**Product: rail-mounted carpet washing gantry**

**Who needs it and why**
- Commercial carpet laundries wash large rugs flat on the floor, by hand.
- They want one machine that runs over the rug and wets, scrubs, rinses and presses it.

**Targets**
- Rugs up to 4.0 m wide, lying flat.
- At least 9 m of travel, at 10 m/min or more, adjustable.
- Total scrubbing force up to 150 kg.
- At least 250 litres of detergent on board.
- 20 mm of brush wear taken up without rebuilding.
- A worn scrubbing brush changed with hand tools, without opening its drive.

**Limits**
- Floor space: 5.5 m wide and 13.5 m long for machine and track, without the operator's walkway.
- Mass: 1,290 kg dry, with its track.
- Power: three-phase 400 V, 6.8 kW installed.

**What it connects to**
- A level concrete floor that takes anchors.
- The building's overhead festoon, about 2.6 m up: a tow chain, a cable with a 32 A five-pole coupler, and a 32 mm water hose at 3 bar.

**Use and environment**
- Daily shifts in spray, detergent and standing water.
- One operator walks beside the machine. Others may be in the bay.
- Gaps at moving brushes and drives to ISO 13857.
- Nothing that is lifted may fall when power fails.

**Making it**
- 25 machines a year.
- Built by a small steel fabrication shop. Its lathe takes work up to about 300 mm long, its press brake sheet up to 2.4 m.

**Design reasoning**

**What a four-metre rug asks for**

The rug needs 4.0 m of clear floor between the rails. I set the gauge at 4,300 mm; the rail blocks then leave 4,200 mm. Estimating part by part, the machine comes to about 1,170 kg dry, or 1,500 kg with a full tank. That is 14.7 kN on four wheels, 3.7 kN each if shared evenly. I design each wheel for 6 kN, because tank, cabinet and drives don't sit centrally. The brushes push up with 1.47 kN in all.

**Fourteen discs in two rows**

One row of touching discs leaves streaks where neighbours meet, since the contact there shrinks to a point. Discs in one row can't overlap. So I use two rows of seven 350 mm brushes at 587 mm pitch, 380 mm apart and shifted by half a pitch. Each disc overlaps its neighbour's track by 56 mm, and together they sweep 4,165 mm.

A motor on every disc would need fourteen wet cables and fourteen starters. Instead each row has one 2.2 kW gear motor at 143 rpm, with 12B chains from spindle to spindle. With friction of 0.5 at a mean radius of 135 mm, the brushes need 1,470 × 0.5 × 0.135 = 99 N·m, about 50 per row. The drives give 140 and 135 N·m. The rows turn against each other, so their torques on the deck largely cancel.

The chains lie flat inside folded deck beams. An acetal shoe on each slack run between spindles tensions the chain and carries it. Each spindle runs in a flanged unit below and in a sealed 6206 under an aluminium cap.

**A bridge that carries water**

Tank, water, cabinet and the beams themselves load the bridge with about 5.3 kN. Two tubes of 76 × 140 × 2.4 mm share it. As simple beams each sees 2.65 × 4.07 / 8 = 1.35 kN·m, which is 35 MPa at 38.7 cm³. One such tube would be strong enough, at 70 MPa against a yield point of 235, but a tank 240 mm deep would twist it. Set 180 mm apart, the two support the tank near both edges.

The tubes bolt to 178 mm square end beams, which hold the wheels. The right wheels guide, with 29 mm grooves on a 25.4 mm rail. The left grooves are 42 mm wide and leave the gauge 8 mm each way, so the rails needn't be perfectly parallel.

**Keeping two ends together**

One motor with a shaft across would work, but the shaft winds up. At 144 N·m a 38 × 4 mm tube twists by 3.3° over 4 m. I put a 0.37 kW gear motor at each end and keep the tube as a tie between the rear axles. One inverter feeds both motors. Output at 35 rpm through 15:24 teeth on 160 mm wheels gives 11 m/min.

Rolling resistance of 0.3 kN and a roller dragging with its own 0.8 kN make 1.1 kN. The motors give 3.6 kN. Wet steel at 0.15 grips with about 1.6 kN when the tank is empty and the roller down, so the wheels slip before the motors stall.

Without brakes the gantry would coast after an emergency stop. Each travel motor therefore has a spring-applied brake of 2.5 N·m. It is fed from behind the main contactors and closes when they drop. At the wheels the two brakes give 2 × 2.5 × 40 × 1.6 / 0.08 = 4,000 N, more than the 2.2 kN that wet wheels grip with a full tank.

The front axle is worst at its outer bearing, when the brakes close on dry rails. The travel chain then pulls 2.19 kN at 137 mm and the link chain 1.64 kN at 61 mm, nearly at right angles. That makes 318 N·m, or 120 MPa in 30 mm of C45, which yields at about 305.

**Setting the brushes' height**

Cylinders or a rope could drop the deck when power fails. Two Tr30×6 screws hold it by friction. Four 32 mm stainless posts guide it; the bushes on the right float 2.5 mm each way, so small errors in the trucks' spacing don't bind the deck.

I estimate the deck at 600 kg, or 5.9 kN. Two springs of 17.3 N/mm carry 2 × 17.3 × 119 = 4.1 kN at first contact with the floor, which leaves 1.8 kN for the brushes. The screws set the height, and the height sets the force. They are rated at 9 kN each, so they lift the deck even without springs. The stroke is 70 mm down and 30 up. New bristles touch the floor after 48, which leaves 22 down to the buffers.

**Rinsing and pressing**

A 350 mm brush across the rear turns at 365 rpm by V-belt. Its 102 mm core would hit the rail when lowered, so 44 mm necks cross there.

At the front a free-turning 152 mm roller swings on two arms. It is 4,000 mm long, since 3,930 mm would leave 35 mm of the widest rug unpressed at each edge. Its bearings sit 21 mm farther out than the arms, on stepped hangers, and its stubs clear the trucks by 10 mm. A rope winch lifts it and pays out slack so that it floats. Its weight of about 80 kg at 326 mm needs at most 256 N·m; the winch gives 700. With the roller down the gantry moves only rearward, so the roller always trails.

**Water and wiring**

Two stainless pipes carry 14 fan nozzles each, for washing and for rinsing. The tank holds 3.60 × 0.237 × 0.386 m, about 329 litres; a dosing pump feeds the washing pipe. Tow chain, cable clamp and hose socket share one plate on the mast, so the festoon never pulls on the inlet. Deck cables and the wash hose hang in slack loops. Hangers keep the hose and the roller sensors' leads off the turning stems. Three stop buttons, the trip wire and an overtravel switch drop two main contactors. The strikers for the overtravel switch must be fixed to the building.

**Shapes for saw, laser and lathe**

At 25 a year no piece repays a die. The bridge is sawn tube, brackets are laser-cut plate, and deck beams and covers are folded sheet, all welded or screwed. The press brake splits deck beams and tank into two lengths each. The lathe keeps axles and spindles to 300 mm. The rear row's driven spindle is 350 long, so its foot is turned separately and welded on. Bearings, chains, sprockets, gear motors, brushes, valves and switchgear are bought.

**Building and servicing it**

The rails are welded and lined up on floor studs. The trucks get wheels, axles and link chains, then the bridge is bolted between them. The deck is completed on its own, lowered over the posts and closed with the lift heads. Travel drives, tank, cabinet, brushes and hood follow.

Four M8 bolts release a disc brush. With one cross bolt out, stem and brush drop together from the raised deck. Chain links go in with their clips on top, where only about 5 mm is free.

**Check against the brief**

The model below doesn't have the hand guards named here yet, and they hold up its release.

- Rug width 4.0 m: met for scrubbing (4,165 mm) and, with nothing to spare, for the rinsing brush and the roller (4,000 mm each).
- Travel 9 m: met, 10.2 m between the buffers and 9.8 m between the limit switches.
- Speed 10 m/min: met, 11 m/min, adjustable at the inverter.
- Scrubbing force 150 kg: not shown. New brushes pressed in by 5 mm get 5.9 − 4.3 = 1.6 kN, under a tenth above 1.47 and on an estimated deck mass; the deck must be weighed and the springs matched to it. At full wear the springs push 4.9 kN and leave 1.0 kN, so the screws must pull the rest against the worm boxes, whose thrust rating has to be checked. To be tested.
- Detergent 250 litres: met, about 329.
- Brush wear 20 mm: not secured. The buffers allow 22 mm down to the bare floor, but the lower sensors halt the deck after about 67, which leaves 19, less 5 for pressing in. Sensors and buffers must go lower, unless the thinnest rug makes up the rest. How hard such short bristles still press is to be tested.
- Brush change with hand tools: met.
- Floor space: met, 4.9 m over the guards and about 12.2 m over both ends of travel.
- Mass 1,290 kg: missed. Machine and track come to about 1,475 kg, 14% over; hood, guards and 12B chains are part of the excess. I see no cheap way to shed 185 kg: can the buyer accept them, plus the weight of skirts and strips?
- Power 6.8 kW at 400 V: missed by about 0.1. The motors alone add up to 6.8, and the 24 V supply adds 0.12. Can the buyer leave it out of the count, or must a motor shrink?
- Festoon: met at the tow plate, 2,585 mm up. Spray at 3 bar is to be tested.
- Daily spray, detergent and standing water: unproven. Spindles and tank are stainless, but chains and sprockets are blackened steel and the motors have no protection class yet. Both must be specified for the wet before release.
- ISO 13857: met for toes at the hood's rear, where the slot is 35 mm high and the bristles stand more than 80 mm behind it. Missed there for hands, which can reach under the hood; a trip wire 80 mm behind it is the only guard against that. Missed at the front, where the discs are open below the chain covers, and at the sides, where hands can reach them under the rails, over the rails from below the link chains' guards, and through the 56 mm gap between those guards and the end beams. A skirt ahead of the discs, strips with drain slots under the rails, strips above and below those guards, and a lower hood edge must keep hands out. Their gaps have to be worked out with the thickest rug; if it needs more than the standard allows, a sensing device must stop the brushes before a hand reaches them. The skirt's place, between the lowered roller and the washing jets, is tight and still to be drawn. The hood's cut-outs over the rails are to be tested.
- Nothing falls: still open. The lift screws lock only while friction exceeds about 6 / (π × 27) = 0.07, which detergent may undercut; the winch gearing is bought as self-locking. Both are to be tested with wet, worn parts, and if the screws creep, the lift motors need brakes.

A hazard and a trade-off remain. Wet wheels can slide when the travel brakes close, so the stopping distance has to be tested. The roller's bearing feet end only about 11 mm above the rug with the deck raised, and I estimate under 1 mm with it at its lowest. Pressing is therefore done with the deck up. The PLC still needs an interlock that enforces this.

design.py (build123d, millimetres) builds the pieces and their assembly, and ends with product, the parts list, where each made piece names the folder of its shop programs. Its other words: bodies: what moves as one, the first standing still; joins: how the copies of a body hold; joints: a tree, each at 0 in the pose drawn; stops: copies that meet at the end of a range; couples: gears, screws, belts and cables; springs: their two ends; cables: drawn only; order: each copy with the way it comes from, and how far; show: about six seconds of the product at work; stands: false if it is held, hung or bolted down; mounted: what a wall, door or bench holds; carries: the load of its use; yearly: how many are made in a year; spec: the ratings, loads, sizes and flows of such a product; drives: what moves each axis; tools: tool points with their payload. Part 1 of 6:

FILE: design.py
"""Rail-mounted carpet washing gantry. x runs across the rails, y along them from the nose backward, z up from the floor."""

import math
from functools import cache

from build123d import *


# Stock. A tube's section is (width, height, wall), on the two axes that follow its own.
CASE, SKIN, SHEET, PLATE, TAPPED, THICK, SLAB = 1.21, 1.52, 3.04, 4.76, 6.35, 9.53, 15.88
SKIN_BEND, SHEET_BEND, PLATE_BEND = 2, 4, 6  # inner radii
SIDES = (-1, 1)

# Standard parts
PITCHES = {4: 0.7, 6: 1, 8: 1.25, 10: 1.5, 12: 1.75}
CLEAR = {4: 4.5, 6: 7, 8: 9, 10: 11, 12: 13.5}
HEXAGONS = {4: (7, 2.8, 3.2), 6: (10, 4, 5.2), 8: (13, 5.3, 6.8), 10: (16, 6.4, 8.4), 12: (18, 7.5, 10.8)}  # across flats, head, nut
WASHERS = {8: (8.4, 16, 1.6), 10: (10.5, 20, 2), 12: (13, 24, 2.5)}  # ISO 7089: bore, outside, thickness
G1_4, G1_2, G1 = (13.157, 1.337), (20.955, 1.814), (33.249, 2.309)  # ISO 228 pipe threads: diameter, pitch
SHAFT, STUB, SET_SCREW, GRUB = 30, 25, 10, 5
KEY_W, KEY_H, KEY_SUNK, KEY_ROOM, KEY_SHORT, KEY_LONG, KEY_DRIVE = 8, 7, 4, 3.3, 25, 40, 45  # DIN 6885 A
UCF_SIDE, UCF_BOLTS, UCF_FLANGE, UCF_HIGH, UCF_HOLE = 108, 83, 14, 40.2, 46  # UCF206
UCP_HIGH, UCP_BOLTS, UCP_FOOT, UCP_RING, UCP_GRUB = 36.5, 105, 15, 19.8, 14.8  # UCP205
BALL_OD, BALL_W, BALL_SPLIT = 62, 16, 42  # ball bearing 6206
THRUST_BORE, THRUST_OD, THRUST_H = 20, 35, 10  # thrust bearing 51104
THRUST_SHIM = (25, 35, 2)  # DIN 988, as many as leave the lead screw its end play
CIRCLIPS = {30: (28.6, 1.6, 1.5, 5, 3.5, 4.2), 20: (19, 1.3, 1.2, 4, 2.6, 3.6)}  # DIN 471: groove diameter and width, thickness, lug, back, gap
CHAIN_12B = (19.05, 12.07, 11.68, 19.3, 16.1, 11.1)  # ISO 606: pitch, roller, inner width, outer width, plate height, tooth width
CHAIN_SLACK = 0.4  # sprockets stand so much closer than a taut chain would have them
SHOE_R, SHOE_LONG, SHOE_FACE, SHOE_BACK, SHOE_AT = 80, 70, 14, 12, 160  # a shoe takes up the slack of each chain that runs on fixed centres
MOTORS = {63: (122, 190, 104, 80), 71: (138, 213, 112, 94), 90: (174, 258, 134, 98), 100: (196, 312, 150, 105), "71 brake": (138, 273, 112, 94)}  # IEC frame: over the fins, length, to the box's top, box
SENSOR_THREAD, SENSOR_TAIL = (18, 1), 40
BUFFER_D, BUFFER_H, TRACK_BUFFER_H = 50, 20, 50
RIVET_NUTS = {6: (9, 11.2, 6.5), 10: (13, 18, 11)}  # hole, length as set, thread
LOCK_D, LOCK_FLATS, LOCK_GRIP, LOCK_CAM = 19, 16, 20.2, 45  # cam lock 19 x 20
EARTH_COLLAR, EARTH_WIRE = 2, (26, 0, 3.5)  # a weld stud's collar; where the wire enters a ring terminal
PILOT = 3.8  # for a tapping screw of 4.8
CABLE_GROMMET, HOSE_GROMMET, TUBE_GROMMET = (14, 20, PLATE), (42, 48, PLATE), (8.4, 12, SKIN)  # bore, hole, sheet
LEAD_GROMMET, WASH_GROMMET = (14, 20, SHEET), (27, 33, SHEET)

# Track
RAIL_X, RAIL_FRONT, RAIL_LENGTH = 2150, -9800, 6000
RAIL_REAR = RAIL_FRONT + 2 * RAIL_LENGTH
BLOCK, BLOCK_LENGTH, BLOCK_PITCH = (101.6, 50.8, 3.2), 100, 500
ANCHOR_X, ANCHOR_HOLE = 24, 22  # the welded rail is lined up on M12 floor studs, whose nuts a spanner reaches through the blocks' open ends
BLOCKS_Y = range(RAIL_FRONT + BLOCK_PITCH // 2, RAIL_REAR, BLOCK_PITCH)
RAIL_BASE, RAIL_HEAD = (38.1, 88.9, 3.2), (22.225, 25.4)
BASE_Z = BLOCK[1] + RAIL_BASE[0] / 2
RAIL_TOP = BLOCK[1] + RAIL_BASE[0] + RAIL_HEAD[0]
STOP_POST, STOP_HIGH = (76.2, 76.2, 4.76), 445
TRIP_LENGTH, TRIP_BOLTS, TRIP_FROM_END, TRIP_TOP, TRIP_W = 400, 200, 600, 116, 32

# End trucks
END_BEAM, END_FRONT, END_TOP = (177.8, 177.8, 4.76), -10, 500
END_REAR = 1290
END_HALF = END_BEAM[1] / 2
END_Z, END_UNDER = END_TOP - END_HALF, END_TOP - END_BEAM[0]
END_IN, END_OUT = RAIL_X - END_HALF, RAIL_X + END_HALF
WHEEL_D, WHEEL_FLANGE, WHEEL_W = 160, 180, 56
WHEEL_GROOVE, FLOATING_GROOVE = 29, 42  # the right wheels guide; the left ones leave the gauge 8 each way
WHEEL_HOLE, WHEEL_HOLES_R = 32, 48
AXLE_Y, AXLE_Z = 95, RAIL_TOP + WHEEL_D / 2
LINK_TEETH, LINK_PITCHES, LINK_X = 16, 58, 2274  # the chain from axle to axle
LINK_SHOE_PILLAR, LINK_SHOE_SLOT, LINK_SHOE_BRACKET = 20, (-56, 10), (-72, 160)  # slot and bracket from the axles' height
WHEELBASE = LINK_PITCHES * CHAIN_12B[0] - CHAIN_SLACK
AXLES_Y = (AXLE_Y, AXLE_Y + WHEELBASE)
FRONT_AXLE, REAR_AXLE = (-85, 207), (-155, 131)  # their ends, from the wheel's middle
CHEEK_GAP, CHEEK_W, CHEEK_BELOW = 70, 124, 60
CROSS_TUBE, CROSS_END, CROSS_BOLT_X, CROSS_HOLE = (38.1, 3.96), 2057, 2022, 8.2  # tube drawn to its bore (ASTM A513 type 5), to slip over the shafts
SPROCKET_LONG, SPROCKET_HUB, SPROCKET_SCREW = 35, 70, 18
SPROCKET_MIDDLE = SPROCKET_LONG / 2 - CHAIN_12B[5] / 2
HORN, HORN_END = (50.8, 50.8, 3.2), 1670  # reaches through the brush hood to the rear buffer
WHEEL_COVER_FRONT, WHEEL_COVER_DEEP, WHEEL_COVER_LOW = -20, 82, 148
WHEEL_COVER_SCREWS, WHEEL_COVER_SCREW_Z = (15, 52), 345
LINK_GUARD_LONG, LINK_GUARD_H, LINK_PILLAR, LINK_GUARD_BOLTS = 1250, 150, 45, 900
LINK_HANGER = (180, 40)
TRAVEL_SENSORS_Y, TRAVEL_SENSOR_Z, TRAVEL_SENSOR_REACH = (480, 1050), 145, 42
SENSOR_BOX_Y, SENSOR_BOX_SCREWS, SENSOR_BOX_GLAND, PORTS = 980, 120, 120, range(-75, 76, 30)

# Main beams
MAIN_BEAM, MAINS_Y = (76.2, 139.7, 2.4), (880, 1060)
FLANGE_PLATE, FLANGE_BOLTS = (172, 152), (124, 98)
MAIN_END = END_IN - SLAB - THICK
MAIN_TOP, MAIN_UNDER = END_Z + MAIN_BEAM[1] / 2, END_Z - MAIN_BEAM[1] / 2
UPRIGHT_LOW = MAIN_UNDER + 15  # the foot of the mast and of the cabinet's legs
CONDUIT, CONDUITS_X = (50.8, 50.8, 1.6), ((-1880, -1250), (250, 1880))

# Travel drive and guards
TRAVEL_TEETH, TRAVEL_LINKS, TRAVEL_LEAN, TRAVEL_X = (24, 15), 84, 7, 2350
GEARBOX_FACE, GEARBOX_LONG, GEARBOX_NECK, GEARBOX_AXIS, GEARBOX_FOOT, GEARBOX_STUDS = 2252, 194, 28, 260, 15, (116, 172)
GEARBOX_PAD, STUD_M12 = (154, 210), 80
GUARD_R, GUARD_PILLAR, GUARD_LUG, FRONT_GUARD_X, REAR_GUARD_X = 93, 90, 18, 2303, 2385
FRONT_PILLARS, REAR_PILLARS, STAY_D, STAY_HOLE, SPINE_W = (120, 520), (170, 607), 22.225, 22.5, 60
GUARD_STUB = (139.7, 50.8, 3.2)
SHAFT_SLOT, SHAFT_SLOT_W = 56, 40  # where a shaft passes a guard's back

SPINDLE_TEETH, SPINDLE_PITCHES, DISCS, DISC_PITCH = 16, 31, 7, 587
SPINDLES_X = [(DISCS / 2 - 0.25 - k) * DISC_PITCH for k in range(DISCS)]  # the front row, from its driven end
ROW_Y, ROW_GAP = 300, 380
DECK_Y = ROW_Y + ROW_GAP / 2
DECK_TOP, DECK_UNDER, DECK_END, DECK_HALF, DECK_CORNER, DECK_SPLIT = 615, 470, 2045, 75, 70, 60
COVER_LOW, COVER_HIGH, COVER_GAP, COVER_SCREWS_Z = 470.5, 614.5, 44, (500, 580)
POSTS_X, POST_W, SPLICE_W, SPLICE_SCREWS = (-1780, -900, 900, 1780), 30, 110, 80
DISC_D, DISC_LOW, BRISTLE, BLOCK_D, BLOCK_H = 350, 48, 44, 340, 25
DISC_TOP = DISC_LOW + BRISTLE + BLOCK_H
DISC_FLANGE, DISC_BOLTS, DISC_THREAD, STEM = 160, 140, 22, (34.925, 3.05)
SPINDLE_LOW, SPINDLE_TOP, DRIVE_SPINDLE_TOP, STEM_LOW, STEM_TOP = 360, 638, 710, DISC_TOP - 5, 410
STEM_LONG, STEM_SOCKET = STEM_TOP - STEM_LOW, (SHAFT + 0.1, STEM_TOP - SPINDLE_LOW + 3)  # the stem is bored to slip over its spindle: diameter, depth
STEM_BOLT_Z = 388  # with one bolt out, stem and brush drop off the raised deck
JOURNAL_D, JOURNAL_LONG = 30.015, 18  # the top bearing's seat, m5
SPINDLE_FOOT, FOOT_SPIGOT, FOOT_BEVEL = 50, (16, 12), 4  # the drive spindle is too long for the lathe: its foot is welded on and dressed flush
SHOE_PILLARS, SHOE_ARM, SHOE_ARM_W, TWIN_HUB = (50, 95), 60, 24, 54
CHAINS_Z = [DECK_UNDER + SHEET + SLAB + pillar + THICK / 2 for pillar in SHOE_PILLARS]
TWIN_Z = sum(CHAINS_Z) / 2
CHAIN_WAY_Z = (CHAINS_Z[1] - 14, DECK_TOP - 10)  # ISO 606 12B: 22.7 over the pins, and up to 4.6 more for the connecting link's clip, which lies on top
CAP_D, CAP_H, CAP_SPIGOT, CAP_SCREWS, CAP_SUNK, CAP_SEAT = 138, 40, 92, 114, 8, 21
CAP_ANGLES, CAP_COUNTERBORE, CAP_BORE = (30, 150, 270), 14, 32
RIBS_X, RIB_H = (-1900, -1620, -700, 700, 1620, 1900), 125
RIB_WINDOW, RIB_WINDOW_AT, LINED_RIBS_X = (84, 58, 12), (-60, -87), RIBS_X[1:-1]  # the cables' way
OUTRIGGER, OUTRIGGER_Y, OUTRIGGER_X = (76.2, 38.1, 3.2), 540, (1600, 2230)
CARRIER_W, CARRIER_H, CARRIER_Y = 280, 60, (295, 1520)
CARRIER_TOP = DECK_TOP + PLATE
DRIVE_PITCHES, DRIVE_ANGLE, DRIVE_BOLTS, DRIVE_HUB_LONG = 14, 26, 116, 52  # the front row's first chain
DRIVE_SLOT = (-2, 10)  # the gearbox slides so far along its chain to tension it
DRIVE_SPAN = DRIVE_PITCHES * CHAIN_12B[0] - CHAIN_SLACK
DRIVE_X = SPINDLES_X[0] + DRIVE_SPAN * math.cos(math.radians(DRIVE_ANGLE))
DRIVE_Y = ROW_Y + DRIVE_SPAN * math.sin(math.radians(DRIVE_ANGLE))
PAN_X, PAN_Y, PAN_LOW, PAN_SCREWS_Y, PAN_SCREW_Z = (DECK_END + 2.5, RAIL_X + CARRIER_W / 2), (CARRIER_Y[0], 500), 574, (325, 470), 648  # the drive chain's guard
TUNNEL = (DECK_END - RIBS_X[-1] - SHEET / 2, OUTRIGGER_Y - OUTRIGGER[0] / 2 - ROW_Y - DECK_HALF)
HOSE_HANGER_X, HOSE_HANGER_W, WASH_HOSE_Z, LEADS_Z = 1968, 50, 310, 262  # hose and leads are held clear of the stems
UPRIGHT_GEARBOX_H = 420
PEDESTAL_W, PEDESTAL_LOW, PEDESTAL_HIGH, PEDESTAL_TOP, PEDESTAL_BOLTS = 190, 605, 855, (220, 180), 104
BEVEL_AXIS, BEVEL_NECK, COUPLING_D, COUPLING_LONG, COUPLING_SCREWS = 165, 125, 66, 176, 146
COUPLING_BORES = (28, SHAFT)  # the spindle's end and the gearbox's
COUPLING_COVER_SCREWS = (0, 80)  # above the middle of the pedestal's sides
COUPLING_Z = DECK_TOP + CAP_H + 2 + COUPLING_LONG / 2

# Brush lift: the screws set the height; springs on the front posts carry two thirds of the deck, near its centre of mass
LIFT_Y, GUIDES_Y, LIFT_STROKE, LEAD, POST_HOLE = 730, (640, 960), 100, 6, 32
BUFFER_Y, BUFFER_BLOCK = 805, (50.8, 25)
LIFT_DOWN = DECK_TOP - BUFFER_BLOCK[1] - END_TOP - BUFFER_H  # bristles that are worn to half their length still reach the floor
LIFT_UP = LIFT_STROKE - LIFT_DOWN
TOWER_H, TOWER_FOOT, TOWER_FOOT_H, TOWER_NECK, TOWER_POCKET, TOWER_POCKET_H, TOWER_PILOT = 220, 81, 112, 56, 70, 104, 76
GUIDE_BUSH, PIVOT_BUSH = (32.3, 44, 30, 49, 3), (20, 23, 16.5, 30, 1.5)  # bore, seat, length, flange, its thickness
BUSH_PRESS, BUSH_SCREWS_Z = 0.08, (120, 207)
BUSH_FLOAT = 2.5  # the left guides place the deck; the right ones and the nuts float so far each way across the rails
CARRIER_RIBS_Y = [*[y + end * (TOWER_FOOT + PLATE) / 2 for y in GUIDES_Y for end in SIDES], LIFT_Y + 47]
HEAD_Z = CARRIER_TOP + TOWER_H + GUIDE_BUSH[4] + LIFT_UP
HEAD_TOP, HEAD_W, HEAD_Y, HEAD_BOLTS = HEAD_Z + THICK, 140, (540, 1040), 74
HEAD_RIB_H, HEAD_RIB_Y = 55, (610, 990)
SPRING_WIRE, SPRING_OD, SPRING_COILS, SPRING_FREE = 8, 66, 14, 295
SPRING_FITTED = CARRIER_TOP + TOWER_POCKET_H - END_TOP
NUT_FLANGE, NUT_BODY, NUT_BOLTS = 88, 40, 50
CUP_D, CUP_H, CUP_FLOOR, SCREW_PLAY = 62, 20, 10, 0.2
WORM_AXIS, WORM_OFFSET, WORM_NECK = 90, 50, 80
LIFT_SENSORS_Z, LIFT_SENSOR_Y, LIFT_SLOT = (773, 857), 1017, (772, 858)  # they end the stroke; the washing height is set at the console

# Controls, on the lift heads and facing the walkways
CONTROL_PLATE_Y, CONTROL_PLATE_LOW, CONTROL_Z = (560, HEAD_Y[1]), 818, 835
STOP_STATION_Y, STOP_STATION_SCREWS = 620, 90
CONSOLE_Y, CONSOLE_Z, CONSOLE_SIZE, CONSOLE_WALL, CONSOLE_SCREWS = 860, 810, (320, 160, 65), 3, 340
CONSOLE_CONTROLS, CONSOLE_GLANDS = {"panel": (35, 0), "start": (-108, 45), "reset": (-108, -5)}, (-47, 22)
CONSOLE_POST, TERMINAL_SCREWS, TERMINAL_LOW, TERMINAL_H = 16, 88, 11, 19
LID_SCREWS = [size - CONSOLE_POST for size in CONSOLE_SIZE[:2]]

# Roller frame. Its own frame lies on the pivot, with -y along the arms.
PIVOT_Y, PIVOT_Z, ARM_TILT, ROLLER_SWING = 175, 292, 30, 42  # the roller reaches the floor from the raised deck
ARM_X, ARM_LONG, ARM_HALF, ROLLER_DROP = 2003, 250, 25, 195
ROLLER_BAR, BAR_END, BAR_COVER_W = (50.8, 88.9, 2.4), 2040, 92
ROLLER_TUBE, ROLLER_HALF, ROLLER_BEARING_X = (152.4, 2.5), 2000, 2024
HANGER_W, HANGER_STEP, HANGER_BELOW = (70, 38), -110, UCP_BOLTS / 2 + 15  # with the roller down, its end clears the floor at every height of the deck
HANGER_Y = -ARM_LONG + ROLLER_BAR[0] / 2
ROLLER_Y = HANGER_Y - UCP_HIGH
ROLLER_STUB, ROLLER_STUB_END, VENT_R = 200, 2046, 34  # two discs centre each stub in its tube; the vent is plugged after welding
DISC_PLAY = 0.4  # the discs are cut to suit their tube's measured bore, and each journal is clocked true before it is welded in
PIN_D, PIN_HEAD, PIN_HEAD_H, PIN_SCREW, FORK_GAP, FORK_R = 20, 50, 5.8, 18.5, 21, 82
PIVOT_SENSORS, PIVOT_SENSOR_R = (54, -8), 60  # degrees above the forward line; the arm covers the lower one from 13 degrees of swing on
FORK_BAR, ROLLER_OVERRUN, STOP_REACH, KEEPER_R, KEEPER_ANGLE = 12.7, 3, 95, 53, 112  # bars across the forks stop the arms, and one keeps the rope on its sheave
ROPE_D, ROPE_Z, DRUM_D, SHEAVE_Y, LUG_HIGH = 4, 634, 80, 168, 22
DRUM_X, DRUM_Y, WINCH_BOLTS = DECK_SPLIT + DRUM_D / 2, 470, 96
DRUM_LOW, DRUM_H, DRUM_FLANGE = 618, 32, 100
SHROUD, SHROUD_HOLES = (107.95, 2.4), {220: 20, 270: 12}  # keeps the slack rope on the drum; angle and size of the holes for rope and set screw
SHEAVE_Z = ROPE_Z - DRUM_D / 2
WINCH_Z, WINCH_AXIS, WINCH_NECK = DECK_TOP - 10 - PLATE, 62, 130

RINSE_Y, RINSE_LOW, RINSE_SET = 1450, 53, 10  # it just touches where the discs press in by 5, and is set so far up or down in its hangers
RINSE_Z = RINSE_LOW + DISC_D / 2
BELT_GUARD_Z = RINSE_Z - RINSE_SET
CORE_TUBE, CORE_HALF, SLEEVE_LONG, CORE_STUB, CORE_STUB_ENDS = (101.6, 1.6), 2020, 1000, 240, (2345, 2438)
CORE_NECK, CORE_NECK_X = (44.45, 7.94), (1770, 2284)  # thin necks cross the rails
NECK_SOCKET = (30.16, CORE_NECK_X[1] - CORE_STUB_ENDS[0] + CORE_STUB + 3)  # drilled 1 3/16 inch for the stub: diameter, depth
SLEEVES_X, SLEEVE_SCREWS = [k * SLEEVE_LONG for k in range(-2, 2)], (60, SLEEVE_LONG - 60)
SLEEVE_ROOT, SLEEVE_PLAY = 60, 1.4
BRUSH_HANGER_X, BRUSH_HANGER_W = RAIL_X + CARRIER_W / 2, 120
PULLEYS, BELT_SPAN, BELT_X = (160, 63), 823.4, 2428  # belt SPZ 2000
PULLEY_RIM, PULLEY_LONG, PULLEY_SCREW = 16, 36, 19
PULLEY_BORES = (SHAFT, 24)
GROOVE_W, GROOVE_ABOVE, GROOVE_DEEP, GROOVE_ANGLES = 8.5, 2, 9, (38, 34)  # ISO 4183, SPZ: the narrower angle up to a datum diameter of 80
FOOT_MOTOR_X, FOOT_AXIS, FOOT_H, FOOT_HOLES, FOOT_FIRST = 2383, 90, 11, (100, 140), 56  # IEC 90S B3
FOOT_X, FOOT_Z = FOOT_MOTOR_X - FOOT_FIRST - FOOT_HOLES[0] / 2, RINSE_Z + BELT_SPAN - FOOT_AXIS
MOTOR_POST, MOTOR_POST_X, MOTOR_POST_TOP, MOTOR_PLATE = (76.2, 76.2, 3.2), 2232, 915, (170, 180)
STUD_M8, STUD_SPARE = 100, 30  # the studs screw up by the spare length to tension the belt
MOTOR_SLOT = PULLEY_BORES[1] + 2 * (STUD_SPARE + 3)  # the guard's back leaves the motor's shaft that travel each way
GUARD_PLUG = 25
HOOD_FRONT, HOOD_REAR, HOOD_LOW, HOOD_TOP, HOOD_LIP = 1180 - RINSE_Y, HORN_END - RINSE_Y, 35, 490, 20  # ISO 13857: a slot of 35 and 80 to the bristles keep toes out
HOOD_NOTCH, HOOD_OVER_RAIL, HOOD_WINDOW = END_REAR + 13 - RINSE_Y, (RAIL_X - 62, 125), 70  # clear of end beam, rail and horn
HOOD_PITCH, HOOD_BOLT, HOOD_SCREW_Y, HOOD_SCREWS_Z = 900, (1128, 455), 1245, (385, 465)
HOOD_RIBS_X = [(k - 1.5) * HOOD_PITCH for k in range(4)]
NECK_WAY, FLAP_LAP, FLAP_SCREWS_Y = 30, 40, (-130, -80)  # a flap shuts each end of the hood ahead of the slot for the brush's neck
OVER_NECK = RINSE_Z + RINSE_SET + LIFT_UP + NECK_WAY
FLAP_SCREWS = [(y, OVER_NECK + FLAP_LAP / 2) for y in FLAP_SCREWS_Y]
TRIP_WIRE_X, TRIP_WIRE_Y, TRIP_WIRE_HIGH, TRIP_ARM, TRIP_SWITCH_SCREWS = 2205, 1750, 26, (60, 220), 64

# Tank and water
TANK_HALF, TANK_FRONT, TANK_TOP = 1800, 850, 870
TANK_DEEP, TANK_FOOT, TANK_SEAM, DRAIN_Z = 240, 44, -520, 19
TANK_Y, TANK_H = TANK_FRONT + TANK_DEEP / 2, TANK_TOP - MAIN_TOP
TANK_BOLT_X = TANK_HALF + 28
FILLER_X, FILLER, FILLER_H, FILLER_CAP_D = 975, (127, 2), 32, 138
PIPE, PIPE_HALF, NOZZLES, NOZZLE_PITCH, NOZZLE_TILT = (25.4, 1.6), 1915, 14, 285, 20
NOZZLE_SOCKET, END_SOCKET, NOZZLE_SEAT = (17, 12), (25.4, 16), 20.5  # diameter, length; the nozzle's seat from the pipe's axis
NOZZLES_X = [(k - (NOZZLES - 1) / 2) * NOZZLE_PITCH for k in range(NOZZLES)]
PIPES = ((228, DECK_UNDER - PIPE[0] / 2), (866, MAIN_UNDER - PIPE[0] / 2))
STRAPS_X, STRAP_REACH = (-1720, -580, 580, 1720), 28
VALVE_X, VALVE_Y, VALVE_Z, VALVE_HALF, VALVE_SCREWS = 1855, 995, 912, 42, 40
OUTLETS_X, OUTLET_DROP, DOSING_DROP, LEG_VALVE_LONG = (1940, 1985), 88, 40, 66
SHELF_W, PUMP_Y, BAFFLES_X = 100, 895, (-1200, -600, 0, 600, 1200)
STRAINER_LONG, SUCTION_X = 125, TANK_HALF - 50

# Mast and post
MAST, MASTS_X, RUNG, RUNGS_Z = (38.1, 38.1, 2), (1340, 1805), (25.4, 50.8, 2), (1545, 2550)
MAST_TOP = 2600
MAST_Y = MAINS_Y[0] - MAIN_BEAM[0] / 2 - MAST[1] / 2
HOSE_D, HOSE_OFFSET, SUPPLY_OFFSET, HOSE_GUIDES_Z = 40, (52, 58), (0, 44), (1760, 2130)
RUNG_HOLES, GUYS_Z = (45, 232.5, 420), (1695, 1840, 1880)
INLET_Z, INLET_SCREWS, INLET_GLAND = 2500, 140, 25  # the inlet faces across the travel
TOW_Z, TOW_EYE, TOW_CLAMP, CLAMP_SCREWS, CLAMP_H = 2585, (0, 115), (-40, 60), 33, 34  # the festoon's tow chain, cable and hose all end on one plate
HOSE_SOCKET, HOSE_TAIL = (40, 43), 58
SWITCH_POST, SWITCH_POST_Y, SWITCH_POST_TOP, SWITCH_PLATE, SWITCH_BOLTS = (44.45, 44.45, 2), 578, 2070, (132, 62), 100

# Cabinet
FRAME_X, FRAME_W, FRAME_LOW, FRAME_H, ANGLE = -515, 1330, 1030, 710, (44.45, 44.45, 3.2)
FRAME_Z = FRAME_LOW + FRAME_H / 2
LEG, LEG_GAP = (50.8, 50.8, 2), 990
LEG_Y = MAINS_Y[1] + MAIN_BEAM[0] / 2 + LEG[1] / 2
FRAME_Y = LEG_Y - ANGLE[0] / 2
CABINET_W, CABINET_H, CABINET_DEEP, CABINET_SCREWS = 1316, 696, 210, (1220, 648)
CABINET_Y = FRAME_Y + ANGLE[2]
CABINET_LOW = FRAME_Z - CABINET_H / 2
SEAL, SEAL_FREE, SEAL_WALL, SEAL_W, SEAL_GRIP = 5, 7, 2.5, 12, 8
DOOR_W, DOOR_H, DOOR_DEEP, HINGES_Z = 1328, 708, 35, (-230, 230)
DOOR_Y = CABINET_Y + CABINET_DEEP + SEAL + SKIN
HINGE_R, HINGE_HEEL = 6, (10, 14)  # the open door meets the heel of the hinge's block
DOOR_SWING = 180 + math.degrees(math.asin(HINGE_R / math.hypot(*HINGE_HEEL)) - math.atan2(*HINGE_HEEL))
KEEPER_W, LOCK_LAP = 24, 10
LOCK_X = CABINET_W / 2 - CASE - KEEPER_W + LOCK_LAP - LOCK_CAM
MOUTH, MOUTH_Y = (25.4, 25.4, 1.2), 163  # a frame of tube stiffens the open side and backs the hinges
CABINET_BRACKET, BRACKET_SCREW = (36, 130, 90), (20, 90)
RACK_W, RACKS_X, RACK_LONG = 20, range(-540, 541, 270), 500
RACK_FACE = CABINET_Y + CASE + THICK
DIN_W, DIN_H, DIN_LONG, DINS_Z = 35, 7.5, 1120, (1610, 1370, 1150)  # EN 60715
TRUNKS_Z, TRUNK_H, TRUNK_DEEP, COLUMN = (1495, 1240), 50, 60, 46
GLAND_COLUMNS, WIRE_DEPTH = range(-5, 10), 36
GLAND_Y = RACK_FACE + WIRE_DEPTH + 12
CONTROLS = {"isolator": (520, 200), "stop": (520, 0)}
PANEL_SCREWS = (170, 110)
DUCT_X, DUCT_Y, DUCT_W, DUCT_H, CHUTE_X, CHUTE_W, CHUTE_LONG, CHUTE_LEAN = (-930, 200), 910, 70, 40, -480, 130, 170, 28
CHUTE_AHEAD = 10  # its top edge, ahead of the tank


# Features that the pieces share

LOW = (Align.CENTER, Align.CENTER, Align.MIN)
RIGHT, LEFT, REAR, FRONT, UP, DOWN = (1, 0, 0), (-1, 0, 0), (0, 1, 0), (0, -1, 0), (0, 0, 1), (0, 0, -1)


def corners(w, h=None):
    return [(a * w / 2, b * (h or w) / 2) for a in SIDES for b in SIDES]


def polar(r, angle):
    return r * math.cos(math.radians(angle)), r * math.sin(math.radians(angle))


def boss(d, length, along, *points, mode=Mode.ADD):
    with Locations(*[Plane(p, z_dir=along) for p in points]):
        Cylinder(d / 2, length, align=LOW, mode=mode)


def drill(d, depth, along, *points):
    boss(d, depth, along, *points, mode=Mode.SUBTRACT)


def block(xs, ys, zs, r=0, mode=Mode.ADD):
    with BuildPart(mode=Mode.PRIVATE) as solid:
        with Locations((min(xs), min(ys), min(zs))):
            Box(*(abs(b - a) for a, b in (xs, ys, zs)), align=Align.MIN)
        if r:
            fillet(solid.edges(), r)
    add(solid.part, mode=mode)


def hexagon(flats, low, high):
    with BuildSketch(Plane.XY.offset(low)) as section:
        RegularPolygon(flats / 2, 6, major_radius=False)
    extrude(section.sketch, amount=high - low)


def turned(*profile):
    """Revolves a profile of (radius, z) about z."""
    with BuildSketch(Plane.XZ) as section:
        Polygon(*profile, align=None)
    revolve(section.sketch, Axis.Z)


def box_tube(section, plane, start, end):
    w, h, wall = section
    with BuildSketch(plane.offset(start)) as ring:
        RectangleRounded(w, h, 2 * wall)
        RectangleRounded(w - 2 * wall, h - 2 * wall, wall, mode=Mode.SUBTRACT)
    extrude(ring.sketch, amount=end - start)


def round_tube(section, along, start, length):
    boss(section[0], length, along, start)
    drill(section[0] - 2 * section[1], length, along, start)


def holes(d, points):
    with Locations(*points):
        Circle(d / 2, mode=Mode.SUBTRACT)


def slots(d, travel, points, angle=0):
    with Locations(*points):
        SlotCenterToCenter(travel, d, rotation=angle, mode=Mode.SUBTRACT)


def strip(us, vs, r=0, mode=Mode.ADD):
    with Locations((sum(us) / 2, sum(vs) / 2)):
        if r:
            RectangleRounded(abs(us[1] - us[0]), abs(vs[1] - vs[0]), r, mode=mode)
        else:
            Rectangle(abs(us[1] - us[0]), abs(vs[1] - vs[0]), mode=mode)


def folded(outside, t, r, plane, start, end):
    """Sheet folded through right angles; outside runs anticlockwise along its outer face."""
    points = [Vector(p) for p in outside]
    inward = [Vector(UP).cross(b - a).normalized() * t for a, b in zip(points, points[1:])]
    inside = [p + a + b for p, a, b in zip(points, [Vector(), *inward], [*inward, Vector()])]
    with BuildSketch(plane.offset(start)) as section:
        Polygon(*points, *inside[::-1], align=None)
        for bends, radius in ((points[1:-1], r + t), (inside[1:-1], r)):
            fillet([v for v in section.vertices() if any((Vector(v) - p).length < 0.01 for p in bends)], radius)
    extrude(section.sketch, amount=end - start, dir=plane.z_dir)


def key_shape(d, z, length, mode=Mode.SUBTRACT):
    """The seat of a DIN 6885 key on the +x side of a shaft along z, or the key in it."""
    with BuildSketch(Plane.YZ.offset(d / 2 - KEY_SUNK)) as seat:
        with Locations((0, z)):
            SlotOverall(length, KEY_W, rotation=90)
    extrude(seat.sketch, amount=KEY_H, mode=mode)


def keyed_bore(d, low, high):
    drill(d, high - low, UP, (0, 0, low))
    block((0, d / 2 + KEY_ROOM), (-KEY_W / 2, KEY_W / 2), (low, high), mode=Mode.SUBTRACT)


def shaft_profile(d, low, high, grooves=()):
    """A shaft with chamfered ends; each circlip groove starts at one of grooves."""
    profile = [(0, low), (d / 2 - 1, low), (d / 2, low + 1)]
    for z in grooves:
        floor, wide, *_ = CIRCLIPS[round(d)]
        profile += [(d / 2, z), (floor / 2, z), (floor / 2, z + wide), (d / 2, z + wide)]
    return [*profile, (d / 2, high - 1), (d / 2 - 1, high), (0, high)]


def plain_tube(section, plane, start, end):
    with BuildPart() as tube:
        box_tube(section, plane, start, end)
    return tube.part


def plain_bar(d, length):
    with BuildPart() as bar:
        Cylinder(d / 2, length, align=LOW)
    return bar.part


def plain_plate(size, t, *patterns, r=6):
    """A rectangular plate about its middle; each pattern is (diameter, points)."""
    with BuildPart() as plate:
        with BuildSketch():
            RectangleRounded(*size, r)
            for d, points in patterns:
                holes(d, points)
        extrude(amount=t)
    return plate.part


def plain_ring(outer, inner, t, *patterns):
    with BuildPart() as ring:
        with BuildSketch():
            Circle(outer / 2)
            for d, points in ((inner, [(0, 0)]), *patterns):
                holes(d, points)
        extrude(amount=t)
    return ring.part


# Chains


def pitch_radius(chain, teeth):
    return chain[0] / 2 / math.sin(math.pi / teeth)


def chain_span(chain, teeth, links):
    """The distance between the sprockets, and the slope of the runs in degrees."""
    slope = 0
    for _ in range(12):
        span = (links - teeth[0] * (0.5 + slope / math.pi) - teeth[1] * (0.5 - slope / math.pi)) * chain[0] / 2 / math.cos(slope)
        slope = math.asin((pitch_radius(chain, teeth[0]) - pitch_radius(chain, teeth[1])) / span)
    return span - CHAIN_SLACK, math.degrees(slope)


def chain_pins(chain, teeth, links, gap=0):
    """Where the pins lie when a tooth gap of the first sprocket stands at the angle gap."""
    span, slope = chain_span(chain, teeth, links)
    first, second = (pitch_radius(chain, n) for n in teeth)
    step = chain[0] * span / (span + CHAIN_SLACK)  # the slack runs are drawn straight
    run, wrap = span * math.cos(math.radians(slope)) / step, teeth[1] * (0.5 - slope / 180)
    pins = []
    for k in range(links):
        s = k + (90 - slope - gap) * teeth[0] / 360 % 1
        if s < run:
            pins.append(Vector(polar(first, 90 - slope)) + Vector(polar(s * step, -slope)))
        elif s < run + wrap:
            pins.append(Vector(span, 0) + Vector(polar(second, 90 - slope - (s - run) * 360 / teeth[1])))
        elif s < 2 * run + wrap:
            pins.append(Vector(span, 0) + Vector(polar(second, slope - 90)) - Vector(polar((s - run - wrap) * step, slope)))
        else:
            pins.append(Vector(polar(first, slope - 90 - (s - 2 * run - wrap) * 360 / teeth[0])))
    return pins


TRAVEL_SPAN = chain_span(CHAIN_12B, TRAVEL_TEETH, TRAVEL_LINKS)[0]
TRAVEL_Y = AXLE_Y + TRAVEL_SPAN * math.sin(math.radians(TRAVEL_LEAN))
TRAVEL_Z = AXLE_Z + TRAVEL_SPAN * math.cos(math.radians(TRAVEL_LEAN))
TOP_PIN = max(chain_pins(CHAIN_12B, TRAVEL_TEETH, TRAVEL_LINKS, TRAVEL_LEAN), key=lambda pin: pin.X)
PINION_TURN = math.degrees(math.atan2(TOP_PIN.Y, TOP_PIN.X - TRAVEL_SPAN)) - TRAVEL_LEAN


def loop_outline(first, second, span, mode=Mode.ADD):
    """The outline round two circles, the second at x = span."""
    angle = 90 - math.degrees(math.asin((first - second) / span))
    (ax, ay), (bx, by) = polar(first, angle), polar(second, angle)
    with BuildLine() as line:
        ThreePointArc((ax, ay), (-first, 0), (ax, -ay))
        Line((ax, -ay), (span + bx, -by))
        ThreePointArc((span + bx, -by), (span + second, 0), (span + bx, by))
        Line((span + bx, by), (ax, ay))
    make_face(line.edges(), mode=mode)


def roller_chain(chain, teeth, links, gap=0):
    _, roller, inner, outer, high, _ = chain
    span = chain_span(chain, teeth, links)[0]
    first, second = (pitch_radius(chain, n) for n in teeth)
    with BuildPart() as loop:
        with BuildSketch(Plane.XY.offset(inner / 2), Plane.XY.offset(-outer / 2)):  # the link plates as two bands
            loop_outline(first + high / 2, second + high / 2, span)
            loop_outline(first - high / 2, second - high / 2, span, Mode.SUBTRACT)
        extrude(amount=(outer - inner) / 2)
        boss(roller - 0.1, inner, UP, *[(p.X, p.Y, -inner / 2) for p in chain_pins(chain, teeth, links, gap)])
    return loop.part


def chain_bow(teeth, span, pitches):
    """A run of 12B chain that a shoe bows inward: the centre of the shoe's face, and the run's slopes before and behind it in degrees."""
    reach = pitch_radius(CHAIN_12B, teeth) + CHAIN_12B[1] / 2 + SHOE_R
    low, high = 0, reach
    for _ in range(30):
        y, legs = (low + high) / 2, (SHOE_AT, span - SHOE_AT)
        slopes = [math.asin(reach / math.hypot(x, y)) - math.atan2(y, x) for x in legs]
        length = reach * sum(slopes) + sum(math.sqrt(x**2 + y**2 - reach**2) for x in legs)
        low, high = (y, high) if length + span > 2 * pitches * CHAIN_12B[0] else (low, y)
    return Vector(SHOE_AT, y), [math.degrees(slope) for slope in slopes]


SPINDLE_LOOP, LINK_LOOP = (SPINDLE_TEETH, DISC_PITCH, SPINDLE_PITCHES), (LINK_TEETH, WHEELBASE, LINK_PITCHES)
SPINDLE_SHOE, LINK_SHOE = (chain_bow(*loop)[0].Y - SHOE_R + SHOE_FACE for loop in (SPINDLE_LOOP, LINK_LOOP))  # from the chain's middle to the shoe's bolt
SHOE_SWING = math.degrees(math.asin(SPINDLE_SHOE / SHOE_ARM))
SHOE_PIVOTS_X = [x + SHOE_AT + polar(SHOE_ARM, SHOE_SWING)[0] for x in SPINDLES_X[1:]]


def bowed_run(teeth, span, pitches, grown=0):
    """The bowed run's line from the top of one sprocket to the top of the other, so far outside the pins."""
    centre, (before, behind) = chain_bow(teeth, span, pitches)
    r, face, far = pitch_radius(CHAIN_12B, teeth) + grown, SHOE_R + CHAIN_12B[1] / 2 - grown, Vector(span, 0)
    arcs = ((Vector(), r, 90, 90 - before), (centre, face, 270 - before, 270 + behind), (far, r, 90 + behind, 90))
    with BuildLine(mode=Mode.PRIVATE) as run:
        bends = [ThreePointArc(*[about + Vector(polar(radius, a)) for a in (start, (start + end) / 2, end)]) for about, radius, start, end in arcs]
        for first, second in zip(bends, bends[1:]):
            Line(first @ 1, second @ 0)
    return run.wire()


def tensioned_chain(teeth, span, pitches):
    _, roller, inner, outer, high, _ = CHAIN_12B
    r, run = pitch_radius(CHAIN_12B, teeth), bowed_run(teeth, span, pitches)
    pins = [pin for k in range(pitches + 1) for pin in (run @ (k / pitches), Vector(k * span / pitches, -r))]  # shared evenly between the runs
    pins += [Vector(x, 0) + Vector(polar(r, 90 + way * k * 360 / teeth)) for x, way in ((0, 1), (span, -1)) for k in range(1, teeth // 2)]
    with BuildPart() as loop:
        with BuildSketch(Plane.XY.offset(inner / 2), Plane.XY.offset(-outer / 2)):  # the link plates as two bands
            for grown, mode in ((high / 2, Mode.ADD), (-high / 2, Mode.SUBTRACT)):
                edge, bow = r + grown, bowed_run(teeth, span, pitches, grown)
                with BuildLine() as line:
                    add(bow)
                    ThreePointArc((span, edge), (span + edge, 0), (span, -edge))
                    Line((span, -edge), (0, -edge))
                    ThreePointArc((0, -edge), (-edge, 0), (0, edge))
                make_face(line.edges(), mode=mode)
        extrude(amount=(outer - inner) / 2)
        boss(roller - 0.1, inner, UP, *[(p.X, p.Y, -inner / 2) for p in pins])
    return loop.part


@cache
def make_chain_shoe():
    with BuildPart() as shoe:  # it runs on the rollers, between the plates, and so carries a chain that lies flat
        with BuildSketch() as outline:
            strip((-SHOE_LONG / 2, SHOE_LONG / 2), (-SHOE_R, SHOE_BACK))
            with Locations((0, SHOE_R - SHOE_FACE)):
                Circle(SHOE_R, mode=Mode.INTERSECT)
            fillet(outline.vertices(), 5)
            holes(CLEAR[8], [(0, 0)])
        extrude(amount=THICK)
    return shoe.part


@cache
def make_shoe_arm():
    with BuildPart() as arm:
        with BuildSketch():
            with Locations((-SHOE_ARM / 2, 0)):
                SlotCenterToCenter(SHOE_ARM, SHOE_ARM_W)
            holes(10, [(0, 0)])
            holes(8, [(-SHOE_ARM, 0)])
        extrude(amount=SLAB)
    return arm.part


def sprocket(chain, teeth, hub, rows, screw_z, hub_end):
    """ISO 606 teeth about each z of rows; a tooth gap and the keyway face +x, the set screw -y."""
    pitch, roller, *_, wide = chain
    r = pitch_radius(chain, teeth)
    with BuildPart() as wheel:
        with BuildSketch(mode=Mode.PRIVATE) as gap:
            with Locations((r, 0)):
                Circle(0.505 * roller)
            Polygon((r - 0.2 * roller, -0.45 * roller), (r + 0.3 * pitch, -0.47 * pitch), (r + 0.3 * pitch, 0.47 * pitch), (r - 0.2 * roller, 0.45 * roller), align=None)
        with BuildSketch(*[Plane.XY.offset(z - wide / 2) for z in rows]):
            Circle(r + 0.22 * pitch)
            with PolarLocations(0, teeth):
                add(gap.sketch, mode=Mode.SUBTRACT)
        extrude(amount=wide)
        boss(hub, hub_end - rows[0], UP, (0, 0, rows[0]))
        keyed_bore(SHAFT, rows[0] - wide, hub_end + wide)
        drill(6, hub / 2, FRONT, (0, 0, screw_z))
    return wheel.part


@cache
def make_axle_sprocket():
    return sprocket(CHAIN_12B, TRAVEL_TEETH[0], SPROCKET_HUB, [0], SPROCKET_SCREW, SPROCKET_LONG - CHAIN_12B[5] / 2)


@cache
def make_motor_sprocket():
    return sprocket(CHAIN_12B, TRAVEL_TEETH[1], SPROCKET_HUB, [0], SPROCKET_SCREW, SPROCKET_LONG - CHAIN_12B[5] / 2)


@cache
def make_link_sprocket():
    return sprocket(CHAIN_12B, LINK_TEETH, SPROCKET_HUB, [0], SPROCKET_SCREW, SPROCKET_LONG - CHAIN_12B[5] / 2)


def make_drive_sprocket():
    return sprocket(CHAIN_12B, SPINDLE_TEETH, SPROCKET_HUB, [0], SPROCKET_SCREW, DRIVE_HUB_LONG - CHAIN_12B[5] / 2)


@cache
def make_spindle_sprocket():
    rows = [z - TWIN_Z for z in CHAINS_Z]
    return sprocket(CHAIN_12B, SPINDLE_TEETH, TWIN_HUB, rows, 0, rows[1])


@cache
def make_travel_chain():
    return roller_chain(CHAIN_12B, TRAVEL_TEETH, TRAVEL_LINKS, TRAVEL_LEAN)


@cache
def make_link_chain():
    return tensioned_chain(*LINK_LOOP)


@cache
def make_spindle_chain():
    return tensioned_chain(*SPINDLE_LOOP)


def make_drive_chain():
    return roller_chain(CHAIN_12B, (SPINDLE_TEETH, SPINDLE_TEETH), 2 * DRIVE_PITCHES + SPINDLE_TEETH, -DRIVE_ANGLE)


# Track


@cache
def make_rail_block():
    with BuildPart() as tube:
        box_tube(BLOCK, Plane.YZ, -BLOCK_LENGTH / 2, BLOCK_LENGTH / 2)
        drill(ANCHOR_HOLE, BLOCK[2], UP, (ANCHOR_X, 0, -BLOCK[1] / 2))
    return tube.part


@cache
def make_rail_base():
    with BuildPart() as tube:
        box_tube(RAIL_BASE, Plane.ZX, 0, RAIL_LENGTH)
        for side in SIDES:
            drill(RIVET_NUTS[6][0], RAIL_BASE[2], (-side, 0, 0), *[(side * RAIL_BASE[1] / 2, TRIP_FROM_END + end * TRIP_BOLTS / 2, 0) for end in SIDES])
    return tube.part


@cache
def make_rail_head():
    with BuildPart() as bar:
        with BuildSketch(Plane.ZX):
            Rectangle(*RAIL_HEAD)
        extrude(amount=RAIL_LENGTH)
    return bar.part


@cache
def make_stop_post():
    with BuildPart() as post:
        box_tube(STOP_POST, Plane.XY, 0, STOP_HIGH)
        drill(CLEAR[10], STOP_POST[2], FRONT, (0, STOP_POST[1] / 2, END_Z))
    return post.part


@cache
def make_switch_trip():
    top = TRIP_TOP - BASE_Z
    with BuildPart() as trip:
        folded([(TRIP_W, top), (0, top), (0, -15)], SHEET, SHEET_BEND, Plane.XZ, -TRIP_LENGTH / 2, TRIP_LENGTH / 2)
        with BuildSketch(Plane.YZ):
            with GridLocations(TRIP_BOLTS, 1, 2, 1):
                SlotOverall(120, CLEAR[6])
        extrude(amount=SHEET, mode=Mode.SUBTRACT)
    return trip.part


# End trucks and bridge


def end_beam(side):
    with BuildPart() as beam:
        box_tube(END_BEAM, Plane.ZX, END_FRONT, END_REAR)
        drill(POST_HOLE, END_BEAM[2], DOWN, *[(0, y, END_HALF) for y in GUIDES_Y])
        drill(CLEAR[12], END_BEAM[2], UP, *[(0, y, -END_HALF) for y in (*GUIDES_Y, LIFT_Y)])  # the middle one drains and vents
        drill(RIVET_NUTS[10][0], END_BEAM[2], DOWN, (0, BUFFER_Y, END_HALF))
        drill(CLEAR[12], END_BEAM[2], DOWN, (0, LIFT_Y, END_HALF))
        for face in SIDES:
            drill(RIVET_NUTS[6][0], END_BEAM[2], (-face, 0, 0), *[(face * END_HALF, y, WHEEL_COVER_SCREW_Z - END_Z) for front in WHEEL_COVER_SCREWS for y in (front, END_FRONT + END_REAR - front)])
        drill(RIVET_NUTS[6][0], END_BEAM[2], (-side, 0, 0), *[(side * END_HALF, SENSOR_BOX_Y + end * SENSOR_BOX_SCREWS / 2, 0) for end in SIDES])
        drill(RIVET_NUTS[6][0], END_BEAM[2], (-side, 0, 0), *[(side * END_HALF, HOOD_SCREW_Y, z - END_Z) for z in HOOD_SCREWS_Z])
    return beam.part


def make_left_end_beam():
    return end_beam(-1)


def make_right_end_beam():
    return end_beam(1)


@cache
def make_beam_cap():
    return plain_plate((END_BEAM[0] - 4, END_BEAM[1] - 4), PLATE, r=8)


@cache
def make_wheel_cheek():
    with BuildPart() as cheek:
        with BuildSketch():
            strip((-CHEEK_BELOW, END_UNDER - AXLE_Z), (-CHEEK_W / 2, CHEEK_W / 2), 4)
            holes(UCF_HOLE, [(0, 0)])
            holes(10, corners(UCF_BOLTS))
        extrude(amount=THICK)
    return cheek.part


@cache
def make_beam_pad():
    return plain_plate(FLANGE_PLATE[::-1], SLAB, (12, corners(*FLANGE_BOLTS[::-1])), (104, [(0, 0)]))


@cache
def make_beam_flange():
    return plain_plate(FLANGE_PLATE[::-1], THICK, (CLEAR[12], corners(*FLANGE_BOLTS[::-1])), (50, [(0, 0)]))


@cache
def make_gearbox_pad():
    return plain_plate(GEARBOX_PAD, SLAB, (12, corners(*GEARBOX_STUDS)), (118, [(0, 0)]))


@cache
def make_buffer_horn():
    return plain_tube(HORN, Plane.ZX, 0, HORN_END - END_REAR - 2 * PLATE)


@cache
def make_horn_plate():
    return plain_plate((64, 64), PLATE, (6, [(0, 0)]))


def wheel_profile(wide):
    half, tread, tip, groove, bore = WHEEL_W / 2, WHEEL_D / 2, WHEEL_FLANGE / 2, wide / 2, SHAFT / 2
    upper = [(tread, groove), (tip, groove + 2), (tip, half - 1), (tip - 1, half), (bore + 0.5, half), (bore, half - 0.5)]
    return [*[(r, -z) for r, z in upper[::-1]], *upper]


def flanged_wheel(groove):
    with BuildPart() as wheel:
        turned(*wheel_profile(groove))
        keyed_bore(SHAFT, -WHEEL_W / 2, WHEEL_W / 2)
        drill(WHEEL_HOLE, WHEEL_W, DOWN, *[(*polar(WHEEL_HOLES_R, a), WHEEL_W / 2) for a in range(30, 360, 60)])
    return wheel.part


@cache
def make_wheel():
    return flanged_wheel(WHEEL_GROOVE)


@cache
def make_floating_wheel():
    return flanged_wheel(FLOATING_GROOVE)


WHEEL_CLIPS = (-WHEEL_W / 2 - 0.2 - CIRCLIPS[SHAFT][1], WHEEL_W / 2 + 0.2)
REAR_KEYS = [(0, KEY_LONG), (LINK_X - RAIL_X - SPROCKET_MIDDLE, KEY_SHORT)]
FRONT_KEYS = [*REAR_KEYS, (TRAVEL_X - RAIL_X - SPROCKET_MIDDLE, KEY_SHORT)]


@cache
def make_front_axle():
    with BuildPart() as axle:
        turned(*shaft_profile(SHAFT, *FRONT_AXLE, WHEEL_CLIPS))
        for z, length in FRONT_KEYS:
            key_shape(SHAFT, z, length)
    return axle.part


@cache
def make_rear_axle():
    with BuildPart() as axle:
        turned(*shaft_profile(SHAFT, *REAR_AXLE, WHEEL_CLIPS))
        for z, length in REAR_KEYS:
            key_shape(SHAFT, z, length)
        drill(CROSS_HOLE, SHAFT, LEFT, (SHAFT / 2, 0, CROSS_BOLT_X - RAIL_X))
    return axle.part

def make_cross_shaft():
    with BuildPart() as tube:
        round_tube(CROSS_TUBE, RIGHT, (-CROSS_END, 0, 0), 2 * CROSS_END)
        drill(CROSS_HOLE, CROSS_TUBE[0], DOWN, *[(side * CROSS_BOLT_X, 0, CROSS_TUBE[0] / 2) for side in SIDES])
    return tube.part


def main_beam(straps):
    with BuildPart() as beam:
        box_tube(MAIN_BEAM, Plane.YZ, -MAIN_END, MAIN_END)
        drill(RIVET_NUTS[6][0], MAIN_BEAM[2], DOWN, *[(side * TANK_BOLT_X, 0, MAIN_BEAM[1] / 2) for side in SIDES])
        for x in straps:
            drill(RIVET_NUTS[6][0], MAIN_BEAM[2], UP, (x, PIPES[1][0] + STRAP_REACH - MAINS_Y[0], -MAIN_BEAM[1] / 2))
    return beam.part


def make_front_main_beam():
    return main_beam(STRAPS_X)


def make_rear_main_beam():
    return main_beam([])


def make_left_conduit():
    return plain_tube(CONDUIT, Plane.YZ, 0, CONDUITS_X[0][1] - CONDUITS_X[0][0])


def make_right_conduit():
    return plain_tube(CONDUIT, Plane.YZ, 0, CONDUITS_X[1][1] - CONDUITS_X[1][0])


@cache
def make_link_guard_back():
    half, high, deep = LINK_GUARD_LONG / 2, LINK_GUARD_H / 2 - CASE - 0.5, LINK_PILLAR - 0.5
    with BuildPart() as back:
        folded([(-half, deep), (-half, 0), (half, 0), (half, deep)], CASE, SKIN_BEND, Plane.YZ, -high, high)
        drill(SPROCKET_HUB + 6, CASE, UP, *[(0, end * WHEELBASE / 2, 0) for end in SIDES])
        drill(CLEAR[8], CASE, UP, *[(0, end * LINK_GUARD_BOLTS / 2, 0) for end in SIDES])
        with BuildSketch():
            with Locations(*[(sum(LINK_SHOE_SLOT) / 2, end * (WHEELBASE / 2 - SHOE_AT)) for end in SIDES]):
                SlotCenterToCenter(LINK_SHOE_SLOT[1] - LINK_SHOE_SLOT[0], CLEAR[8])
        extrude(amount=CASE, mode=Mode.SUBTRACT)
    return back.part


@cache
def make_link_guard():
    half, high = LINK_GUARD_LONG / 2, LINK_GUARD_H / 2
    with BuildPart() as guard:
        folded([(high, -LINK_PILLAR), (high, CASE), (-high, CASE), (-high, -LINK_PILLAR)], CASE, SKIN_BEND, Plane.XZ, -half, half)
        with BuildSketch():
            with GridLocations(1, LINK_GUARD_BOLTS, 1, 2):
                Circle(CLEAR[8] / 2)
            with Locations((0, half)):
                SlotCenterToCenter(LINK_GUARD_LONG - WHEELBASE, SHAFT + 6, rotation=90)  # it slides off the front axle to the rear
        extrude(amount=CASE, mode=Mode.SUBTRACT)
    return guard.part


@cache
def make_link_guard_hanger():
    return plain_plate(LINK_HANGER, THICK, (8, [((LINK_HANGER[1] - LINK_HANGER[0]) / 2, 0)]))


@cache
def make_link_shoe_bracket():
    with BuildPart() as bracket:
        with BuildSketch():
            strip(LINK_SHOE_BRACKET, (-15, 15), 6)
            slots(CLEAR[8] + 1, LINK_SHOE_SLOT[1] - LINK_SHOE_SLOT[0], [(sum(LINK_SHOE_SLOT) / 2, 0)])
        extrude(amount=THICK)
    return bracket.part


@cache
def make_wheel_cover():
    half, high, ears = END_HALF + SKIN, END_UNDER - WHEEL_COVER_LOW, WHEEL_COVER_SCREW_Z - WHEEL_COVER_LOW
    with BuildPart() as cover:
        folded([(-half, WHEEL_COVER_DEEP), (-half, 0), (half, 0), (half, WHEEL_COVER_DEEP)], SKIN, SKIN_BEND, Plane.XY, 0, ears + 14)
        block((-half, half), (0, 18), (high, ears + 14), mode=Mode.SUBTRACT)
        drill(CLEAR[6], 2 * half, RIGHT, *[(-half, y - WHEEL_COVER_FRONT, ears) for y in WHEEL_COVER_SCREWS])
    return cover.part


# Guards: the lower shaft is their z axis, and x points to the upper one


def guard_sheet(span, radius, pillars, shafts, plugs=()):
    with BuildPart() as sheet:
        with BuildSketch():
            with Locations((span / 2, 0)):
                SlotCenterToCenter(span, 2 * radius)
            holes(CLEAR[8], [(x, 0) for x in pillars])
            for x, long in shafts:
                with Locations((x, 0)):
                    SlotOverall(long, SHAFT_SLOT_W, mode=Mode.SUBTRACT)
            for x in plugs:
                holes(GUARD_PLUG, [(x, 0)])
        extrude(amount=SKIN)
    return sheet.part


def guard_rim(span, lug=0):
    with BuildPart() as rim:
        with BuildSketch():
            SlotCenterToCenter(span, 2 * GUARD_R)
            SlotCenterToCenter(span, 2 * (GUARD_R - SKIN), mode=Mode.SUBTRACT)
            strip((-span, 0), (-span, span), mode=Mode.SUBTRACT)
        extrude(amount=GUARD_PILLAR + SKIN)
        if lug:  # at the seam; it leads the guard over its back
            block((0, lug), (GUARD_R - SKIN, GUARD_R), (-lug, 0))
    return rim.part


@cache
def make_chain_guard_back():
    return guard_sheet(TRAVEL_SPAN, GUARD_R - 3, FRONT_PILLARS, [(0, SHAFT_SLOT), (TRAVEL_SPAN, SHAFT_SLOT)])


@cache
def make_chain_guard_face():
    return guard_sheet(TRAVEL_SPAN, GUARD_R, FRONT_PILLARS, ())


@cache
def make_chain_guard_rim():
    return guard_rim(TRAVEL_SPAN, GUARD_LUG)


def make_belt_guard_back():
    return guard_sheet(BELT_SPAN, GUARD_R - 3, REAR_PILLARS, [(RINSE_SET, SHAFT_SLOT), (RINSE_SET + BELT_SPAN, MOTOR_SLOT)])


def make_belt_guard_face():
    return guard_sheet(BELT_SPAN, GUARD_R, REAR_PILLARS, (), [RINSE_SET])


@cache
def make_belt_guard_rim():
    return guard_rim(BELT_SPAN)


def stay(length):
    with BuildPart() as bar:
        Cylinder(STAY_D / 2, length, align=LOW)
        drill(8, 24, DOWN, (0, 0, length))
    return bar.part


@cache
def make_guard_stub():
    return plain_tube(GUARD_STUB, Plane.XY, 0, FRONT_GUARD_X - THICK - END_OUT)


@cache
def make_guard_spine():
    with BuildPart() as spine:
        with BuildSketch():
            strip((FRONT_PILLARS[0] - 20, FRONT_PILLARS[1] + 20), (-SPINE_W / 2, SPINE_W / 2), 6)
            holes(8, [(x, 0) for x in FRONT_PILLARS])
            holes(12, [(END_Z - AXLE_Z - 55, 0)])  # drains and vents the stub
        extrude(amount=-THICK)
    return spine.part


def make_lower_guard_stay():
    return stay(REAR_GUARD_X - BRUSH_HANGER_X - THICK)


def make_upper_guard_stay():
    return stay(REAR_GUARD_X - MOTOR_POST_X + MOTOR_POST[0] / 2)


# Brush deck: beams and covers are drawn for the front row, about its line of spindles


def deck_beam(side):
    start, end = sorted((DECK_SPLIT, side * DECK_END))
    high = DECK_TOP - DECK_UNDER
    with BuildPart() as beam:
        folded([(-DECK_HALF, 0), (DECK_HALF, 0), (DECK_HALF, high), (-DECK_HALF, high)], SHEET, SHEET_BEND, Plane.YZ, start, end)
        with BuildSketch():  # the round corner under the chain cover
            strip((side * (DECK_END - DECK_CORNER), side * DECK_END), (-DECK_HALF, DECK_CORNER - DECK_HALF))
            holes(2 * DECK_CORNER, [(side * (DECK_END - DECK_CORNER), DECK_CORNER - DECK_HALF)])
        extrude(amount=high, mode=Mode.SUBTRACT)
        if side > 0:  # the way out for the drive chain
            block((RIBS_X[-1] + 8, end), (DECK_HALF - SHEET, DECK_HALF), [z - DECK_UNDER for z in CHAIN_WAY_Z], mode=Mode.SUBTRACT)
        spindles = [x for x in SPINDLES_X if start < x < end]
        drill(UCF_HOLE, SHEET, UP, *[(x, 0, 0) for x in spindles])
        drill(CLEAR[10], SHEET, UP, *[(x + u, v, 0) for x in spindles for u, v in corners(UCF_BOLTS)])
        drill(CAP_SPIGOT + 0.4, SHEET, DOWN, *[(x, 0, high) for x in spindles])
        drill(8, SHEET, DOWN, *[Vector(x, 0, high) + Vector(polar(CAP_SCREWS / 2, a)) for x in spindles for a in CAP_ANGLES])
        drill(RIVET_NUTS[6][0], SHEET, UP, *[(x, PIPES[0][0] + STRAP_REACH - ROW_Y, 0) for x in STRAPS_X if start < x < end])
        drill(CLEAR[10], SHEET, UP, *[(x, 0, 0) for x in SHOE_PIVOTS_X if start < x < end])
    return beam.part


@cache
def make_long_deck_beam():
    return deck_beam(-1)


@cache
def make_short_deck_beam():
    return deck_beam(1)


def cover_screws_x(side):
    return [DECK_SPLIT + side * SPLICE_SCREWS / 2, *[x for x in POSTS_X if x * side > 0]]


def chain_cover(side):
    face, end = -DECK_HALF - SKIN, side * (DECK_END + SKIN)
    outside = [(DECK_SPLIT + side * COVER_GAP / 2, face), (end, face), (end, DECK_CORNER - DECK_HALF + 4)]
    with BuildPart() as cover:
        folded(outside[::side], SKIN, DECK_CORNER, Plane.XY, 0, COVER_HIGH - COVER_LOW)
        drill(CLEAR[6] + 1, SKIN, REAR, *[(x, face, z - COVER_LOW) for x in cover_screws_x(side) for z in COVER_SCREWS_Z])
    return cover.part


@cache
def make_long_chain_cover():
    return chain_cover(-1)


@cache
def make_short_chain_cover():
    return chain_cover(1)
